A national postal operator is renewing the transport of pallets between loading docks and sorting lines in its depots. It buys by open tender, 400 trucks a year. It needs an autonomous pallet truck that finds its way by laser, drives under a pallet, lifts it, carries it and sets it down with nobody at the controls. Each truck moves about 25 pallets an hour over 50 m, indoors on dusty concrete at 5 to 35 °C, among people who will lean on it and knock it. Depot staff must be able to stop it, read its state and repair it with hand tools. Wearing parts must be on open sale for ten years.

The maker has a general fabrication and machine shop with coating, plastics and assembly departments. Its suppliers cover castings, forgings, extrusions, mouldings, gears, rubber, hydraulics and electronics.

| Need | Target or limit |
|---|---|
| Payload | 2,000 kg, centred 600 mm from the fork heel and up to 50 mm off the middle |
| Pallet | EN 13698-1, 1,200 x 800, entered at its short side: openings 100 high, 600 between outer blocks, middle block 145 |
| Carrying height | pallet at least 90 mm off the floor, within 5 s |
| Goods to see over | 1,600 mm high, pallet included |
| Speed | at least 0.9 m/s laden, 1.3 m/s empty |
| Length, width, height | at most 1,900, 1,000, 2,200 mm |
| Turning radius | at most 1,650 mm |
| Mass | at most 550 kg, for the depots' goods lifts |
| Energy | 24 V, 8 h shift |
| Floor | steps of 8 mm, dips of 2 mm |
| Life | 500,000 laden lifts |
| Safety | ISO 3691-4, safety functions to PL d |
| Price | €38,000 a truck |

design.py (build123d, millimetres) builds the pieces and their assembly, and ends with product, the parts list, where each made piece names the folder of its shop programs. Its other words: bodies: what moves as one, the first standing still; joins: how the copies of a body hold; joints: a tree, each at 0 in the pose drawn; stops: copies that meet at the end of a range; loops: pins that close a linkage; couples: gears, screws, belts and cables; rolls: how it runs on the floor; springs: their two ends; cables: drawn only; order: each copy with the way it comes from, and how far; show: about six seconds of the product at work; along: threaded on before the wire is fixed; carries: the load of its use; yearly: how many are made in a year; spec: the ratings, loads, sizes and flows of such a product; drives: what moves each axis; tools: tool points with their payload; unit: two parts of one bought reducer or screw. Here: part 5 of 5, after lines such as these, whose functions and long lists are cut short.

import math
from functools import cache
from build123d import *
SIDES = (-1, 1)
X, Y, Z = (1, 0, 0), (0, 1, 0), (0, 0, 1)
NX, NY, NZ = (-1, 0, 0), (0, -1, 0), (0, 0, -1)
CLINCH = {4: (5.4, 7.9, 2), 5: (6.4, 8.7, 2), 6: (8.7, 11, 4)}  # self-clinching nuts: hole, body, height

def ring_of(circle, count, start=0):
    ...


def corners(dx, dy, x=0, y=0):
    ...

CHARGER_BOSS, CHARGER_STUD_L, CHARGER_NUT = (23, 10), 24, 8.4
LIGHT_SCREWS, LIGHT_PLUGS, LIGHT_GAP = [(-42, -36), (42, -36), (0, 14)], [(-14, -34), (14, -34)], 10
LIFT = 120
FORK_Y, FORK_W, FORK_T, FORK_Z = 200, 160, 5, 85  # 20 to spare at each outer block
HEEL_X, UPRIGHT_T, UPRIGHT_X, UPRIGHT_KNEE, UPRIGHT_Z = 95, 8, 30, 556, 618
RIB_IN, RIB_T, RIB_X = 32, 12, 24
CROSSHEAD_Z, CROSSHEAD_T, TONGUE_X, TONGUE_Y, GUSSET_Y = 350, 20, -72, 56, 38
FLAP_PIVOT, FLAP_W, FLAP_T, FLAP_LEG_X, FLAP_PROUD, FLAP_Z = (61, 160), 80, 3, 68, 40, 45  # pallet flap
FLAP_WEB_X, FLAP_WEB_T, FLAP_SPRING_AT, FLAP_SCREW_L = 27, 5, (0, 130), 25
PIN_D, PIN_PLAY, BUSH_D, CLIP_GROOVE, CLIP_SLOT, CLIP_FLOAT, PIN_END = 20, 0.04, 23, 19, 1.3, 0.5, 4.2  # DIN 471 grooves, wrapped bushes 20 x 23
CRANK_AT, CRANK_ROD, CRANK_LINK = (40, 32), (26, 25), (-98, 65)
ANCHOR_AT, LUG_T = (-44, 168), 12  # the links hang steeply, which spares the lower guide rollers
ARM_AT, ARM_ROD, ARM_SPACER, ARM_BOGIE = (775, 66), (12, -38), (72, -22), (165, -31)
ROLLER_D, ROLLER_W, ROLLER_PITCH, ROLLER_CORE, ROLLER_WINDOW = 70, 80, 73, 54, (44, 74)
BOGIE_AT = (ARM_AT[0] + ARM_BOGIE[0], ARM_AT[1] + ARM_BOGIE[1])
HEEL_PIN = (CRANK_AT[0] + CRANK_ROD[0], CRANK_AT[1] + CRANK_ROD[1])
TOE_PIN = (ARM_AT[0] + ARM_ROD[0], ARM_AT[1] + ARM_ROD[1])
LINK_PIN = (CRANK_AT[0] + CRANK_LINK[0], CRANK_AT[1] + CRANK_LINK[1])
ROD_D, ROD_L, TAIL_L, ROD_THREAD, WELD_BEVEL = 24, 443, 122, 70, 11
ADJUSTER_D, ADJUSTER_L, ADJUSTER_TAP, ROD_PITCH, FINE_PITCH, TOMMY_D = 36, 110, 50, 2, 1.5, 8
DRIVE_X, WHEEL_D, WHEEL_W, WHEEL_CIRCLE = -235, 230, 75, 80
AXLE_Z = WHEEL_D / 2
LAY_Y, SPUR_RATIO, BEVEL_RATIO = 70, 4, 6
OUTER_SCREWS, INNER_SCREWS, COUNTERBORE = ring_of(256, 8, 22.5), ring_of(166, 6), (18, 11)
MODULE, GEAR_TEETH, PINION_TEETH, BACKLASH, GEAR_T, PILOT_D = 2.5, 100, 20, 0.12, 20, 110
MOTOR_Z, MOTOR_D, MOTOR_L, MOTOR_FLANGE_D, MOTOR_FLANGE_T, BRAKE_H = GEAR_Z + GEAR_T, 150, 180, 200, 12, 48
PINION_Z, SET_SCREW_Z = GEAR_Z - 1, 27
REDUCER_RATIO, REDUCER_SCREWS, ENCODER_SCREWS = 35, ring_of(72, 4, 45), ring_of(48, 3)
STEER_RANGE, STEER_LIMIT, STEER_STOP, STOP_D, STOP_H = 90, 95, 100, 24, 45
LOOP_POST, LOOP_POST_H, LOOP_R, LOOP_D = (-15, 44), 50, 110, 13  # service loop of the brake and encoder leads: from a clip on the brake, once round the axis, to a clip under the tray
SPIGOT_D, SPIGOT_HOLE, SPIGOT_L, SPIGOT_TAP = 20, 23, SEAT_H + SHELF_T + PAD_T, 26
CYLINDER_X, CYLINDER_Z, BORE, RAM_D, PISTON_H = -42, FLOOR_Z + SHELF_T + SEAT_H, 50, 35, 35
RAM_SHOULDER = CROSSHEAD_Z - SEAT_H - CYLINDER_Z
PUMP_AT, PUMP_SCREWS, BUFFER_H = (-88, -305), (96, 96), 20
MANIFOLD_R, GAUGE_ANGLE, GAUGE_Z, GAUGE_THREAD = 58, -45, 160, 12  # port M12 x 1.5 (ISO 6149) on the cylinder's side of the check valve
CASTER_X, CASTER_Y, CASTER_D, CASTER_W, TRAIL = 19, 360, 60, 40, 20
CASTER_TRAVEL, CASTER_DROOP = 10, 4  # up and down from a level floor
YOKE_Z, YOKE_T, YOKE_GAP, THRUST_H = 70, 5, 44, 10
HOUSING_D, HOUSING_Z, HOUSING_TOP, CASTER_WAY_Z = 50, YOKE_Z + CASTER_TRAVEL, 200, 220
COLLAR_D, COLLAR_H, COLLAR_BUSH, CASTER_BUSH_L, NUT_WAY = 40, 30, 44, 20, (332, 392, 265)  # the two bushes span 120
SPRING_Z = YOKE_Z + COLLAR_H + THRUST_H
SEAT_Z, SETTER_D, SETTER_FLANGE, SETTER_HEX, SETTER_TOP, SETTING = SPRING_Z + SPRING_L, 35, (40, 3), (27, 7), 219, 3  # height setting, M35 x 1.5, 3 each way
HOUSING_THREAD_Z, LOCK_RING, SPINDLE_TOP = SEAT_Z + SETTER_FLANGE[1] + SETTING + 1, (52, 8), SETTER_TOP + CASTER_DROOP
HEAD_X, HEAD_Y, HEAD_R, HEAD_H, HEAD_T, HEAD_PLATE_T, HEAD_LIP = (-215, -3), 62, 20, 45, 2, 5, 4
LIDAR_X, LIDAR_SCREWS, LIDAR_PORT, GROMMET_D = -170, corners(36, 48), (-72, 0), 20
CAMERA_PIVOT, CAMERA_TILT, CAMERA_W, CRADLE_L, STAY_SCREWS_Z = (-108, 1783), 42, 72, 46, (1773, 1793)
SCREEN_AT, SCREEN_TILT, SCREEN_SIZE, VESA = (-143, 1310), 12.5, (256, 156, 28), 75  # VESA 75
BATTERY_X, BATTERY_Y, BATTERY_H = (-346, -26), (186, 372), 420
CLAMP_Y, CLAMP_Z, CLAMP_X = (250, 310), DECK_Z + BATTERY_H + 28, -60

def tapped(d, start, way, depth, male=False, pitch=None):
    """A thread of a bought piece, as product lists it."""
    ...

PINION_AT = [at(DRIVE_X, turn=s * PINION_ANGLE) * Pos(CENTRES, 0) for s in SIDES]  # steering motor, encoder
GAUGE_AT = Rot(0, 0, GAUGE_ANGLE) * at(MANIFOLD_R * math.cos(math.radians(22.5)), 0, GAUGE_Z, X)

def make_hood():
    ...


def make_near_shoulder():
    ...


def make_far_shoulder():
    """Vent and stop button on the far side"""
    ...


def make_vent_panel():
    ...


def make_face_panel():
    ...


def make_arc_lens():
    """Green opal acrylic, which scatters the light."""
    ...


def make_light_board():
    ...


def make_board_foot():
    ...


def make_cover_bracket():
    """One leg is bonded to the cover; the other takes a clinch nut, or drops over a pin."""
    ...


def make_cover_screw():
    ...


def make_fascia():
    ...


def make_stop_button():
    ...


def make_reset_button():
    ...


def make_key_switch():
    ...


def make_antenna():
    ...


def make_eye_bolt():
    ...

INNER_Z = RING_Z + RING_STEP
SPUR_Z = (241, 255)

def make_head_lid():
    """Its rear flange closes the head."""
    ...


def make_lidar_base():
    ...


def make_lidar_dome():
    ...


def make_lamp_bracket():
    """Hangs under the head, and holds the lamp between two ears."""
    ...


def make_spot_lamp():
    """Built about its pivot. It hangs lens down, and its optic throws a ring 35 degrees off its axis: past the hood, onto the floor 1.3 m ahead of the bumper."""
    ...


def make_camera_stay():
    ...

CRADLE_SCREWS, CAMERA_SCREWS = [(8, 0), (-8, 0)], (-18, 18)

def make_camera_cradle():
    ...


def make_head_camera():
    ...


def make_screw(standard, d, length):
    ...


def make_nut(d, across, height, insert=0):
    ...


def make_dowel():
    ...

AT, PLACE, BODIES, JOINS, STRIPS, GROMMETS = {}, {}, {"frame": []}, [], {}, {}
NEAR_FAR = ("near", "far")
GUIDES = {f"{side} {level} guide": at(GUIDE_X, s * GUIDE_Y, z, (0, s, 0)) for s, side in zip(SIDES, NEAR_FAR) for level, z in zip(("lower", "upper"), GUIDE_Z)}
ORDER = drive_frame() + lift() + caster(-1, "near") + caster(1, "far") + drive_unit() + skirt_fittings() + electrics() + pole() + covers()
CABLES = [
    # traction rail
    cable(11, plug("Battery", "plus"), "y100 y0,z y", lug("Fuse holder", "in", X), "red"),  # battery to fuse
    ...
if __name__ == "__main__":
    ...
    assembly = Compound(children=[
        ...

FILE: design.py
        AT["Head lid"][0] * make_head_lid(),  # Head lid-1
        AT["Lidar base"][0] * make_lidar_base(),  # Lidar base-1
        AT["Lidar dome"][0] * make_lidar_dome(),  # Lidar dome-1
        AT["Camera stay"][0] * make_camera_stay(),  # Camera stay-1
        AT["Camera cradle"][0] * make_camera_cradle(),  # Camera cradle-1
        AT["Head camera"][0] * make_head_camera(),  # Head camera-1
        AT["Lamp bracket"][0] * make_lamp_bracket(),  # Lamp bracket-1
        AT["Spot lamp"][0] * make_spot_lamp(),  # Spot lamp-1
        AT["Lock nut M6"][0] * make_nut(6, 10, 5.2, 1.8),  # Lock nut M6-1
        *[place * make_dowel() for place in AT["Dowel"]],  # Dowel
        AT["Near shoulder"][0] * make_near_shoulder(),  # Near shoulder-1
        *[place * make_vent_panel() for place in AT["Vent panel"]],  # Vent panel
        *[place * make_cover_bracket() for place in AT["Cover bracket"]],  # Cover bracket
        AT["Fascia"][0] * make_fascia(),  # Fascia-1
        *[place * make_stop_button() for place in AT["Stop button"]],  # Stop button
        *[place * make_nut(22, 27, 3) for place in AT["Panel nut"]],  # Panel nut
        AT["Reset button"][0] * make_reset_button(),  # Reset button-1
        *[place * make_key_switch() for place in AT["Key switch"]],  # Key switch
        AT["Far shoulder"][0] * make_far_shoulder(),  # Far shoulder-1
        AT["Hood"][0] * make_hood(),  # Hood-1
        AT["Face panel"][0] * make_face_panel(),  # Face panel-1
        *[place * make_nut(4, 7, 3.2, 1.8) for place in AT["Lock nut M4"]],  # Lock nut M4
        *[place * make_cover_screw() for place in AT["Cover screw"]],  # Cover screw
        *[place * make_arc_lens() for place in AT["Arc lens"]],  # Arc lens
        *[place * make_board_foot() for place in AT["Board foot"]],  # Board foot
        *[place * make_light_board() for place in AT["Light board"]],  # Light board
        AT["Antenna"][0] * make_antenna(),  # Antenna-1
        *[place * make_eye_bolt() for place in AT["Eye bolt"]],  # Eye bolt
        *[place * make_screw("ISO4017", 8, 65) for place in AT["Screw ISO4017 M8x65"]],  # Screw ISO4017 M8x65
        *[place * make_screw("ISO4026", 5, 8) for place in AT["Screw ISO4026 M5x8"]],  # Screw ISO4026 M5x8
        *[place * make_screw("ISO4026", 6, 10) for place in AT["Screw ISO4026 M6x10"]],  # Screw ISO4026 M6x10
        *[place * make_screw("ISO4762", 4, 10) for place in AT["Screw ISO4762 M4x10"]],  # Screw ISO4762 M4x10
        *[place * make_screw("ISO4762", 4, 12) for place in AT["Screw ISO4762 M4x12"]],  # Screw ISO4762 M4x12
        *[place * make_screw("ISO4762", 4, 16) for place in AT["Screw ISO4762 M4x16"]],  # Screw ISO4762 M4x16
        *[place * make_screw("ISO4762", 4, 30) for place in AT["Screw ISO4762 M4x30"]],  # Screw ISO4762 M4x30
        *[place * make_screw("ISO4762", 4, 45) for place in AT["Screw ISO4762 M4x45"]],  # Screw ISO4762 M4x45
        *[place * make_screw("ISO4762", 5, 10) for place in AT["Screw ISO4762 M5x10"]],  # Screw ISO4762 M5x10
        *[place * make_screw("ISO4762", 5, 12) for place in AT["Screw ISO4762 M5x12"]],  # Screw ISO4762 M5x12
        *[place * make_screw("ISO4762", 6, 10) for place in AT["Screw ISO4762 M6x10"]],  # Screw ISO4762 M6x10
        *[place * make_screw("ISO4762", 6, 12) for place in AT["Screw ISO4762 M6x12"]],  # Screw ISO4762 M6x12
        *[place * make_screw("ISO4762", 6, 20) for place in AT["Screw ISO4762 M6x20"]],  # Screw ISO4762 M6x20
        *[place * make_screw("ISO4762", 8, 16) for place in AT["Screw ISO4762 M8x16"]],  # Screw ISO4762 M8x16
        *[place * make_screw("ISO4762", 8, 25) for place in AT["Screw ISO4762 M8x25"]],  # Screw ISO4762 M8x25
        *[place * make_screw("ISO4762", 8, 30) for place in AT["Screw ISO4762 M8x30"]],  # Screw ISO4762 M8x30
        *[place * make_screw("ISO4762", 8, 35) for place in AT["Screw ISO4762 M8x35"]],  # Screw ISO4762 M8x35
        *[place * make_screw("ISO4762", 8, 90) for place in AT["Screw ISO4762 M8x90"]],  # Screw ISO4762 M8x90
        *[place * make_screw("ISO4762", 10, 55) for place in AT["Screw ISO4762 M10x55"]],  # Screw ISO4762 M10x55
        *[place * make_screw("ISO4762", 12, 25) for place in AT["Screw ISO4762 M12x25"]],  # Screw ISO4762 M12x25
        *[place * make_screw("ISO4762", 12, 60) for place in AT["Screw ISO4762 M12x60"]],  # Screw ISO4762 M12x60
        *[place * make_screw("ISO7380", 3, 8) for place in AT["Screw ISO7380 M3x8"]],  # Screw ISO7380 M3x8
        *[place * make_screw("ISO7380", 4, 8) for place in AT["Screw ISO7380 M4x8"]],  # Screw ISO7380 M4x8
        *[place * make_screw("ISO7380", 4, 10) for place in AT["Screw ISO7380 M4x10"]],  # Screw ISO7380 M4x10
        *[place * make_screw("ISO7380", 4, 12) for place in AT["Screw ISO7380 M4x12"]],  # Screw ISO7380 M4x12
        *[place * make_screw("ISO7380", 5, 8) for place in AT["Screw ISO7380 M5x8"]],  # Screw ISO7380 M5x8
        *[place * make_screw("ISO7380", 5, 10) for place in AT["Screw ISO7380 M5x10"]],  # Screw ISO7380 M5x10
        *[place * make_screw("ISO7380", 5, 16) for place in AT["Screw ISO7380 M5x16"]],  # Screw ISO7380 M5x16
        AT["Screw ISO7380 M5x25"][0] * make_screw("ISO7380", 5, FLAP_SCREW_L),  # Screw ISO7380 M5x25-1
        *[place * make_screw("ISO7380", 6, 30) for place in AT["Screw ISO7380 M6x30"]],  # Screw ISO7380 M6x30
        AT["Screw ISO7380 M6x55"][0] * make_screw("ISO7380", 6, 55),  # Screw ISO7380 M6x55-1
        *[place * make_screw("ISO7380", 10, 30) for place in AT["Screw ISO7380 M10x30"]],  # Screw ISO7380 M10x30
        *[place * make_screw("ISO10642", 5, 12) for place in AT["Screw ISO10642 M5x12"]],  # Screw ISO10642 M5x12
        *[place * make_screw("TAPPING", 2.9, 9.5) for place in AT["Screw TAPPING 2.9x9.5"]],  # Screw TAPPING 2.9x9.5
    ])

# ---------------------------------------------------------------- product

GREY, WHITE, YELLOW, BLACK, ZINC = "#4a4b4d paint", "#f6f6f6 plastic", "#e8b820 plastic", "#3c3d40 plastic", "zinc steel"
S235, S355, DC01, PIN_STEEL, EPDM = "mild steel S235", "structural steel S355", "steel DC01", "alloy steel 42CrMo4", "rubber EPDM"


def made(material, finish, *names, **more):
    return {name: {"folder": name.lower().replace(" ", "_"), "material": material, "finish": finish, **more} for name in names}


def bought(name, grams, finish, *threads, material="steel", **more):
    return {"bought": name, "grams": grams, "finish": finish, "material": material, **({"threads": list(threads)} if threads else {}), **more}


def threads(d, points, z, way, depth):
    return [tapped(d, (x, y, z), way, depth) for x, y in points]


GEARBOX, MOTOR = "upright drive gearbox 24:1, helical and spiral bevel", "brushless traction motor 24 V 1.5 kW 3000 rpm with 16 N m spring brake, release screws and two-output safety encoder"
SERVO, ENCODER = "servo motor 24 V 400 W with encoder and planetary reducer 35:1", "absolute safety encoder 58 mm, multiturn, CAN and a safe second output"
SLEWING, GUIDE = "four-point slewing bearing 130 x 280, sealed", "combined bearing 52.5 on a stud M20x1.5"
CYLINDER = "single-acting hydraulic cylinder 50/35 x 120, 200 bar, with spigot ends and hose-burst valve"
WHEEL, ROLLER, CASTER = "polyurethane drive wheel 230 x 75", "polyurethane load roller 70 x 80", "polyurethane wheel 60 x 40 with ball bearings"
LIDAR, DISPLAY, CHARGER = "3D lidar 360 x 59 degrees, 6.5 W over Ethernet", "touch screen 10.1 inch, 24 V 12 W", "charging contact block 2 x 100 A"
NECK = tapped(22, (0, 0, 0), NZ, 14, True, 1.5)

PIECES = {
    **made(S235, GREY, "Base plate", "Bulkhead", "Skirt", "Shroud", "Tower wall", "Deck", "Cylinder shelf", "Crown plate", "Eye boss", "Battery rail", "Bumper carrier", "Bumper tab",
           "Cheek", "Conduit", "Tip conduit", "Caster yoke", "Flap bracket", "Flap", "Flap tube", "Pole foot", "Lower pole", "Upper pole", "Pole sleeve", "Screen stay", "Screen plate", "Head plate", "Cable lug",
           "Cover lug", "Finger guard"),
    **made(S355, GREY, "Drive plate", "Anchor lug", "Upright", "Fork", "Rib", "Stiffener", "Crosshead", "Gusset", "Doubler",
           "Crank plate", "Crank hub", "Link", "Rod eye", "Rod tee", "Arm cheek", "Rocker", "Bogie tie", "Bogie stub", "Caster spindle"),
    **made(S355, GREY, "Pull rod", threads=[tapped(ROD_D, (0, 0, ROD_L), NZ, ROD_THREAD, True, ROD_PITCH)]),
    **made(S355, GREY, "Rod tail", threads=[tapped(ROD_D, (0, 0, TAIL_L), NZ, ROD_THREAD, True, FINE_PITCH)]),
    **made(S355, ZINC, "Rod adjuster", threads=[tapped(ROD_D, (0, 0, 0), Z, ADJUSTER_TAP, pitch=ROD_PITCH), tapped(ROD_D, (0, 0, ADJUSTER_L), NZ, ADJUSTER_TAP, pitch=FINE_PITCH)]),
    **made(S355, GREY, "Caster housing", threads=[tapped(SETTER_D, (0, 0, HOUSING_THREAD_Z), Z, HOUSING_TOP - HOUSING_THREAD_Z, pitch=FINE_PITCH)]),
    **made(S355, ZINC, "Caster setter", threads=[tapped(SETTER_D, (0, 0, SETTER_TOP - SETTER_HEX[1]), NZ, SETTER_TOP - SETTER_HEX[1] - SEAT_Z - SETTER_FLANGE[1] - 3, True, FINE_PITCH)]),
    **made("cast steel", GREY, "Fork nose"),
    **made(DC01, GREY, "Scanner hanger", "Head wall", "Head lid", "Lamp bracket", "Camera stay", "Camera cradle"),
    **made(DC01, ZINC, "Cover bracket", "Power panel", "Control tray", "Battery clamp", "Fan bracket"),
    **made(DC01, "#e9e9e9 paint", "Vent panel", "Fascia"),
    **made(S235, ZINC, "Keeper", "Motor mount", "Encoder mount", "Post", "Switch bracket"), **made(S355, ZINC, "Caster collar", "Arm spacer", "Steering dog", "Stop post"),
    **made(PIN_STEEL, "ground steel", "Cross shaft", "Crank pin", "Anchor pin", "Toe pin", "Pivot pin", "Roller axle"),
    **made("stainless steel 303", "stainless steel", "Flap pin"),
    **made("steel C45", "blackened steel", "Ring gear", "Steering pinion", "Encoder pinion"),
    **made("spring steel", ZINC, "Caster spring", "Flap spring"),
    **made("ABS", WHITE, "Hood", "Near shoulder", "Far shoulder"),

    **made("acrylic", "#4b4b4b plastic", "Face panel"), **made("acrylic", "#14e862 plastic", "Arc lens"), **made("PA12", BLACK, "Sight funnel"),
    **made("FR4", "green", "Light board", "IO board"),
    **made(S355, GREY, "Inner rib", "Thrust block"), **made("acetal (POM)", BLACK, "Thrust pad"),

    **{name: {"bought": name.removeprefix("Screw "), **({"finish": "blackened steel"} if "ISO7380" in name else {})} for name in AT if name.startswith("Screw")},
    **{f"Bush 20x{n}": bought(f"wrapped high-load bush 20 x 23 x {n}, PTFE fabric, 140 MPa swinging", 0.7 * n, "tin-plated steel", material="mild steel strip with woven PTFE lining") for n in (15, 25)},
    **{f"Bush {d}x20": bought(f"wrapped composite bush {d} x {outer} x 20", grams, "tin-plated steel", material="mild steel strip with sintered bronze and PTFE lining")
       for d, outer, grams in ((PIN_D, BUSH_D, 15.2), (COLLAR_D, COLLAR_BUSH, 39))},
    **{f"Nut {size}": {"bought": f"ISO4035 {size}"} for size in ("M20x1.5", "M24x2", "M24x1.5")}, "Nut M10": {"bought": "ISO4032 M10"},
    **{f"Lock nut M{d}": {"bought": f"ISO10511 M{d}"} for d in (4, 6, 8, 12)}, **{f"Clinch nut M{d}": {"bought": f"CLINCH M{d}"} for d in CLINCH},
    "Board standoff": {"bought": "STANDOFF M3x10"}, "Dowel": {"bought": "ISO2338 8x16"},
    "Bearing inner ring": {"bought": "BEARING 6204"}, "Bearing outer ring": {"bought": "BEARING 6204"},
    "Circlip 20": bought("shaft circlip DIN 471 20 x 1.2, groove 19 x 1.3", 1.3, "blackened steel", material="spring steel", flexible=True),
    "Circlip 10": bought("shaft circlip DIN 471 10 x 1, groove 9.6 x 1.1", 0.4, "blackened steel", material="spring steel", flexible=True),
    "Washer M12": bought("large or penny washer ISO7093 M12, 37 x 3, zinc steel", 22, ZINC),
    "Spring pin": bought("slotted spring pin ISO 8752 4 x 30, heavy duty, 11.24 kN", 1.8, "blackened steel", material="spring steel"),
    "Spherical washer": bought("spherical washer DIN 6319 C 21, case-hardened", 24, "blackened steel"), "Conical seat": bought("conical seat DIN 6319 D 23.2, case-hardened", 32, "blackened steel"),
    "Rubber pad": bought("rubber washer 20 x 36 x 3, 70 Shore A", 2.7, "black rubber", material="rubber NBR"),
    "Ring lug": bought("angled tubular cable lug 25 mm2 for M10", 18, "tin-plated copper", material="copper"),
    "Thrust bearing": bought("thrust ball bearing 51104, 20 x 35 x 10", 39, "ground steel"),  # its two washers and the spring on it turn as one with the caster
    "Shim ring": bought("shim ring 25 x 36 x 1, steel, DIN 988", 4.1, "steel"),
    "Roller shim": bought("shim ring 20 x 28 x 1.5, steel, DIN 988", 3.6, "steel"),
    "Lock ring": bought("slotted lock nut KM7, M35x1.5, DIN 981", 53, "steel", tapped(SETTER_D, (0, 0, 0), Z, LOCK_RING[1], pitch=FINE_PITCH)),
    "Cover screw": bought("flanged button head screw ISO 7380-2 M6x10, stainless A2", 3.6, "stainless steel", tapped(6, (0, 0, 0), NZ, 10, True), material="stainless steel 304"),
    "Panel nut": bought("thin panel nut M22x1.5, hexagon 27, 3 thick, brass", 7, "nickel", tapped(22, (0, 0, 0), Z, 3, pitch=1.5), material="brass"),
    "Sensor nut": bought("thin sensor nut M12x1, hexagon 17, 4 thick, brass", 5, "nickel", tapped(12, (0, 0, 0), Z, 4, pitch=1), material="brass"),
    "Head standoff": bought("hexagon standoff M4 x 45, female-female, 7 across flats, brass", 14, "brass", tapped(4, (0, 0, 0), Z, 10), tapped(4, (0, 0, HEAD_H), NZ, 10), material="brass"),
    "Board foot": bought("bonding standoff M3 x 10 on a 23 mm foot", 6, "stainless steel", tapped(3, (0, 0, LIGHT_GAP), NZ, 8)),
    "Eye bolt": bought("eye bolt DIN580 M12, 340 kg, steel C15E, zinc-plated", 163, ZINC, tapped(12, (0, 0, 0), NZ, 20.5, True)),
    "Rubber buffer": bought("rubber buffer mount 20 x 20 M6, stud 18 mm and tapped hole", 20, "black rubber", tapped(6, (0, 0, 0), NZ, 18, True), tapped(6, (0, 0, BUFFER_H), NZ, 7)),
    **{name: bought(f"push-in cable sleeve for a {d} mm hole, {length} long", round(0.01 * d * length + 0.5, 1), "black rubber", material=EPDM) for name, (d, length) in GROMMETS.items()},
    **{name: bought(f"edge strip for {t} mm sheet, cut to {name.split()[-1]}", round(0.005 * (w + h) * (t + 2), 1), "black rubber", material=EPDM) for name, (w, h, _, t) in STRIPS.items()},
    "Pole liner": bought("edge strip for a 5 mm wall, cut to 70", 1, "black rubber", material=EPDM),
    **{f"Cable clip {d}": bought(f"P-clip DIN 3016 for {d} mm, rubber-lined", 4 + 0.5 * d, ZINC) for d in (6, LOOP_D, 20)},
    **{f"Clip post {n}": bought(f"hexagon pillar {n} long, 10 across flats, with M6 stud and tapped hole, brass", round(0.73 * n, 1), "brass",
                                tapped(6, (0, 0, -1.5), NZ, 8.5, True), tapped(6, (0, 0, n), NZ, 12), material="brass") for n in (15, 30, LOOP_POST_H, 70)},
    "Guide rail": bought("hot-rolled U profile 65 x 30 for combined bearings, cut to 190", 1030, GREY, material=S355),
    "Guide stud": bought(GUIDE, 240, "ground steel", tapped(20, (0, 0, -RIB_T + 2), NZ, 16, True, FINE_PITCH)), "Guide roller": bought(GUIDE, 190, "ground steel"),
    "Roller core": bought(ROLLER, 510, "steel"), "Roller tread": bought(ROLLER, 150, YELLOW, material="polyurethane"),
    "Caster hub": bought(CASTER, 210, "#3d4660 paint"), "Caster sleeve": bought(CASTER, 50, "steel"), "Caster tread": bought(CASTER, 65, YELLOW, material="polyurethane"),
    "Drive rim": bought(WHEEL, 7300, GREY, material="cast iron"), "Drive tyre": bought(WHEEL, 1200, YELLOW, material="polyurethane"),
    "Slewing outer ring": bought(SLEWING, 6200, "blackened steel"), "Slewing inner ring": bought(SLEWING, 4600, "blackened steel"),
    "Gearbox housing": bought(GEARBOX, 17500, GREY, *threads(10, INNER_SCREWS, INNER_Z, NZ, 21), material="cast iron"),
    "Gearbox input": bought(GEARBOX, 350, "steel"), "Gearbox layshaft": bought(GEARBOX, 1400, "steel"),
    "Gearbox output": bought(GEARBOX, 3400, "steel", *threads(12, ring_of(WHEEL_CIRCLE, 5), 6, Z, 16)),
    "Wheel bearing": bought(GEARBOX, 420, "ground steel"), "Tail bearing": bought(GEARBOX, 200, "ground steel"),  # taper roller bearings 30208 and 30206
    "Wheel seal": bought(GEARBOX, 27, "black rubber", material="rubber"),
    "Traction motor": bought(MOTOR, 11000, "aluminium", material="aluminium"), "Traction rotor": bought(MOTOR, 4500, "steel"),
    "Traction brake": bought(MOTOR, 2700, ZINC, tapped(6, (*LOOP_POST, BRAKE_H), NZ, 12)), "Traction encoder": bought(MOTOR, 150, BLACK, material="PA6"),
    "Steering reducer": bought(SERVO, 1300, "aluminium", *threads(6, REDUCER_SCREWS, 0, Z, 14)), "Steering output": bought(SERVO, 1100, "steel"),
    "Steering motor": bought(SERVO, 1100, BLACK, material="aluminium"), "Steering rotor": bought(SERVO, 400, "steel"),
    "Angle encoder": bought(ENCODER, 270, "aluminium", *threads(4, ENCODER_SCREWS, 0, Z, 9), material="aluminium"), "Encoder shaft": bought(ENCODER, 35, "steel"),
    "Cylinder barrel": bought(CYLINDER, 2600, GREY, tapped(12, (0, 0, -SPIGOT_L), Z, SPIGOT_TAP)),
    "Cylinder ram": bought(CYLINDER, 2200, "chrome", tapped(12, (0, 0, RAM_SHOULDER + SPIGOT_L), NZ, SPIGOT_TAP)),
    "Power unit": bought("hydraulic power unit 24 V 1.2 kW, 3.5 l/min, relief valve 140 bar, check and lowering valves, pressure-compensated lowering throttle 5 l/min", 11500, "black paint",
                         tapped(12, GAUGE_AT.position, -Plane(GAUGE_AT).z_dir, GAUGE_THREAD + 2, pitch=FINE_PITCH)),
    "Pressure switch": bought("safety pressure switch M12x1.5, 24 V, two NC channels that open at 15 bar, proof 400 bar", 90, ZINC, tapped(12, (0, 0, 0), NZ, GAUGE_THREAD, True, FINE_PITCH)),
    "Battery": bought("LiFePO4 battery 24 V 210 Ah with BMS, thermistors, isolator, main switch with key input, switched and fused charge port and fused 15 A and 5 A outlets", 55000, "black paint", *threads(6, [(CLAMP_X, y) for y in CLAMP_Y], BATTERY_H, NZ, 12)),
    "Traction drive": bought("motor drive 24 V 200 A with key input, precharge, brake output and safe torque off, CAN", 1700, BLACK, material="aluminium"),
    "Steering drive": bought("servo drive 24 V 50 A with key input, precharge and safe torque off, CAN", 700, BLACK, material="aluminium"),
    "Main contactor": bought("main contactor 24 V 200 A with mirror contact", 450, BLACK, material="PA6"),
    "Fuse holder": bought("fuse holder with ANL fuse 150 A", 200, BLACK, material="PA6"),
    "Steering fuse": bought("fuse holder with MIDI fuse 40 A", 50, BLACK, material="PA6"),
    "Converter": bought("isolated DC converter 24 V to 24 V 240 W, fused 10 A", 500, "aluminium", material="aluminium"),
    "Computer": bought("fanless computer 24 V 45 W with radio, CAN and Ethernet", 1800, BLACK, material="aluminium"),
    "Safety controller": bought("safety controller 24 V 6 W, two channels, with speed and angle monitor and two force-guided relay outputs 3 A, PL d", 450, YELLOW, material="PC"),
    "Ethernet switch": bought("Ethernet switch, 8 ports, 24 V 5 W, with power over Ethernet", 350, BLACK, material="aluminium"),
    "Fan": bought("fan 120 x 25, 24 V 4 W", 160, BLACK, material="PBT-GF30"),
    "Speaker": bought("voice alarm speaker 24 V 10 W", 220, BLACK, material="ABS"),
    "Proximity switch": bought("inductive proximity switch 40 x 26 x 12, range 8 mm, 24 V PNP", 35, BLACK, material="PBT-GF30"),
    "Junction box": bought("sensor junction box, 3 x M8", 70, BLACK, material="PA6"),
    "Tip sensor": bought("photoelectric sensor M12, 24 V", 25, "nickel", tapped(12, (0, 0, 0), NZ, 44, True, 1), material="brass"),
    "Corner scanner": bought("safety laser scanner 270 degrees, 24 V 4 W", 200, "#2e2f31 plastic", material="PC"),
    "Skirt camera": bought("depth camera, 3 W over Ethernet", 90, "#2e2f31 plastic", material="aluminium"),
    "Head camera": bought("3D obstacle camera, 6 W over Ethernet", 260, BLACK, *[tapped(4, (-CRADLE_L, y, 0), NX, 9) for y in CAMERA_SCREWS], material="aluminium"),
    "Spot lamp": bought("LED warning spot lamp 24 V 10 W with 70 degree ring optic", 520, BLACK, material="aluminium"),
    "Lidar base": bought(LIDAR, 230, "aluminium", *threads(3, LIDAR_SCREWS, 0, Z, 8), material="aluminium"), "Lidar dome": bought(LIDAR, 35, "#2f7fb5 plastic", material="PC"),
    "Screen case": bought(DISPLAY, 1100, "#4a4b4d plastic", *threads(4, corners(VESA, VESA), 0, Z, 9), material="aluminium"), "Screen glass": bought(DISPLAY, 150, "#2b3644 plastic", material="glass"),
    "Sensing edge": bought("pressure-sensitive safety edge 27 x 26, 8k2", 950, "#3f4042 rubber", material=EPDM),
    "Charging block": bought(CHARGER, 110, BLACK, material="PA6"), "Charging contact": bought(CHARGER, 85, "copper", tapped(10, (0, 0, -CHARGER_BOSS[1]), NZ, CHARGER_STUD_L, True), material="copper"),
    "Stop button": bought("emergency stop button 22 mm, twist release, 2 NC", 60, "#e8321a plastic", NECK, material="PA6"),
    "Reset button": bought("push button 22 mm, 1 NO, 24 V", 45, WHITE, NECK, material="PA6"),
    "Key switch": bought("key switch 22 mm, 1 NO, 24 V", 70, "stainless steel", NECK, material="PA6"),
    "Antenna": bought("whip antenna 2.4 and 5 GHz on an M12 stud", 45, WHITE, tapped(12, (0, 0, 0), NZ, 24, True), material="ABS"),
}


def hinge(name, on, point, axis, **more):
    return {"name": name, "type": "hinge", "on": on, "moves": name, "at": list(point), "axis": list(axis), **more}


def side_joints(s, side):
    pin = lambda point: (point[0], s * FORK_Y, point[1])
    swivel = (CASTER_X, s * CASTER_Y, YOKE_Z)
    return [hinge(f"{side} crank", "forks", pin(CRANK_AT), Y), hinge(f"{side} link", f"{side} crank", pin(LINK_PIN), Y), hinge(f"{side} rod", f"{side} crank", pin(HEEL_PIN), Y),
            hinge(f"{side} arm", "forks", pin(ARM_AT), Y), hinge(f"{side} bogie", f"{side} arm", pin(BOGIE_AT), Y, range=[-ARM_SWING[LIFT] - BOGIE_ROCK, BOGIE_ROCK], after={"lift": LIFT}),
            *(hinge(f"{side} {end} roller", f"{side} bogie", pin((BOGIE_AT[0] + k * ROLLER_PITCH / 2, BOGIE_AT[1])), Y) for k, end in zip(SIDES, ("front", "rear"))),
            {"name": f"{side} caster", "type": "turn-slide", "on": "frame", "moves": f"{side} caster", "at": list(swivel), "axis": list(Z), "range": [-CASTER_DROOP, CASTER_TRAVEL]},  # it sinks into dips
            hinge(f"{side} caster wheel", f"{side} caster", (CASTER_X + TRAIL, s * CASTER_Y, CASTER_D / 2), Y)]


STEERING_AXIS, GEAR_RATIO = (DRIVE_X, 0, AXLE_Z), GEAR_TEETH / PINION_TEETH
PINION_AXES = [tuple((place * Pos(0, 0, PINION_Z)).position) for place in PINION_AT]
FLAP_TIP = Vector(FLAP_WEB_X + FLAP_SCREW_L, FLAP_SPRING_AT[1] - 1.9) - Vector(FLAP_PIVOT)  # lower edge of the stop screw's tip
FLAP_SWING = round(math.degrees(math.asin((FLAP_LEG_X - FLAP_PIVOT[0]) / FLAP_TIP.length) + math.atan(FLAP_TIP.X / FLAP_TIP.Y)), 1)
PAYLOAD, BOGIE_ROCK = 2000, 10  # a bogie rocks so far about level at any height; its range is given for the raised forks
ARM_SWING = {0: 0, 30: 10.7, 60: 22.2, 90: 35.7, 105: 43.8, LIFT: 53}
STROKE = [{"move": {"lift": h, "near bogie": -a, "far bogie": -a}, "seconds": 0.27, "steady": True} for h, a in ARM_SWING.items()]

product = {
    "name": "Driverless laser-guided pallet truck, 2,000 kg",
    "yearly": 400,
    "pieces": PIECES,
    "bodies": BODIES,
    "joins": JOINS,
    "joints": [
        {"name": "lift", "type": "slide", "on": "frame", "moves": "forks", "at": [CYLINDER_X, 0, CROSSHEAD_Z], "axis": list(Z), "range": [0, LIFT]},
        hinge("steering", "frame", STEERING_AXIS, Z, range=[-STEER_RANGE, STEER_RANGE]),  # the controller's range; the dog meets its posts at STEER_STOP
        hinge("wheel", "steering", STEERING_AXIS, Y),
        hinge("layshaft", "steering", (DRIVE_X, LAY_Y, SPUR_Z[0]), Z),
        hinge("motor shaft", "steering", (DRIVE_X, 0, MOTOR_Z), Z),
        hinge("pinion", "frame", PINION_AXES[0], Z),
        hinge("servo rotor", "frame", PINION_AXES[0], Z),
        hinge("encoder pinion", "frame", PINION_AXES[1], Z),
        hinge("flap", "forks", (FLAP_PIVOT[0], 0, FLAP_PIVOT[1]), Y, range=[0, FLAP_SWING]),
        *(hinge(name, "forks", place.position, Y) for name, place in GUIDES.items()),
        *side_joints(-1, "near"), *side_joints(1, "far"),
    ],
    "stops": [
        *({"joint": "lift", "at": h, "between": ["Cylinder ram-1", "Cylinder barrel-1"]} for h in (0, LIFT)),
        {"joint": "flap", "at": 0, "between": ["Flap-1", "Upright-1"]},
        {"joint": "flap", "at": FLAP_SWING, "between": ["Flap-1", f"Screw ISO7380 M5x{FLAP_SCREW_L}-1"]},
        *(stop for k, side in enumerate(NEAR_FAR, 1) for stop in (
            {"joint": f"{side} caster.slide", "at": -CASTER_DROOP, "between": [f"Washer M12-{k + 2}", f"Caster setter-{k}"]},
            {"joint": f"{side} caster.slide", "at": CASTER_TRAVEL, "between": [f"Caster yoke-{k}", f"Caster housing-{k}"]})),
    ],
    "loops": [{"between": [f"{side} {a}", b.format(side)], "at": [point[0], s * FORK_Y, point[1]], "axis": list(Y)}
              for s, side in zip(SIDES, NEAR_FAR) for a, b, point in (("link", "frame", ANCHOR_AT), ("rod", "{} arm", TOE_PIN))],
    "couples": [
        {"follows": "pinion", "drive": "steering", "ratio": -GEAR_RATIO, "between": ["Steering pinion-1", "Ring gear-1"]},
        {"follows": "encoder pinion", "drive": "steering", "ratio": -GEAR_RATIO, "between": ["Encoder pinion-1", "Ring gear-1"]},
        {"follows": "servo rotor", "drive": "pinion", "ratio": REDUCER_RATIO, "between": ["Steering rotor-1", "Steering output-1"], "unit": True},
        {"follows": "layshaft", "drive": "wheel", "ratio": BEVEL_RATIO, "between": ["Gearbox layshaft-1", "Gearbox output-1"], "unit": True},
        {"follows": "motor shaft", "drive": "layshaft", "ratio": -SPUR_RATIO, "between": ["Gearbox input-1", "Gearbox layshaft-1"], "unit": True},
    ],
    "rolls": {"along": list(X), "driven_by": "wheel", "wheels": [
        ["wheel", "Drive tyre-1"], *([f"{side} caster wheel", f"Caster tread-{k}"] for k, side in enumerate(NEAR_FAR, 1)),
        *([f"{name} roller", f"Roller tread-{k}"] for k, name in enumerate(("near front", "near rear", "far front", "far rear"), 1))]},
    "springs": [
        {"copy": "Flap spring-1", "from": ["forks", [FLAP_WEB_X + FLAP_WEB_T, *FLAP_SPRING_AT]], "to": ["flap", [FLAP_LEG_X, *FLAP_SPRING_AT]]},
        *({"copy": f"Caster spring-{k}", "from": [f"{side} caster", [CASTER_X, s * CASTER_Y, SPRING_Z]], "to": ["frame", [CASTER_X, s * CASTER_Y, SEAT_Z]]}
          for k, (s, side) in enumerate(zip(SIDES, NEAR_FAR), 1)),
    ],
    "drives": [
        {"joint": "wheel", "by": ["Traction motor-1", "Traction rotor-1"], "rated": 100, "peak": 250, "speed": 750, "brake": True},
        {"joint": "steering", "by": ["Steering motor-1", "Steering rotor-1"], "rated": 150, "peak": 400, "speed": 60},
        {"joint": "lift", "by": ["Cylinder barrel-1", "Cylinder ram-1"], "rated": 25000, "peak": 27000, "speed": 30, "brake": True},
    ],
    "tools": [{"on": f"Fork-{k}", "at": [HEEL_X + 600, s * FORK_Y, FORK_Z], "payload_kg": PAYLOAD / 2} for k, s in enumerate(SIDES, 1)],
    "carries": [{"on": ["Fork-1", "Fork-2"], "newtons": 9.81 * PAYLOAD}],
    "cables": CABLES,
    "order": ORDER,
    "show": [
        {"light": True, "seconds": 0.3},
        {"move": {"wheel": 300}, "seconds": 1.3},
        {"move": {"flap": FLAP_SWING}, "seconds": 0.2},
        *STROKE[1:],
        {"move": {"wheel": 0}, "seconds": 1.3},
        {"move": {"steering": 75}, "seconds": 0.7},
        {"move": {"steering": 0}, "seconds": 0.6},
        *STROKE[-2::-1],
    ],
    "spec": {
        "size": [1690, 890, 2000], "volts": 24, "run_hours": 8,
        "grams": 480000,
        "loads": [{"joint": "steering", "newton_metres": 150}, *({"on": f"Eye bolt-{k}", "newtons": 2400, "way": list(Z)} for k in (1, 2))],
    },
}
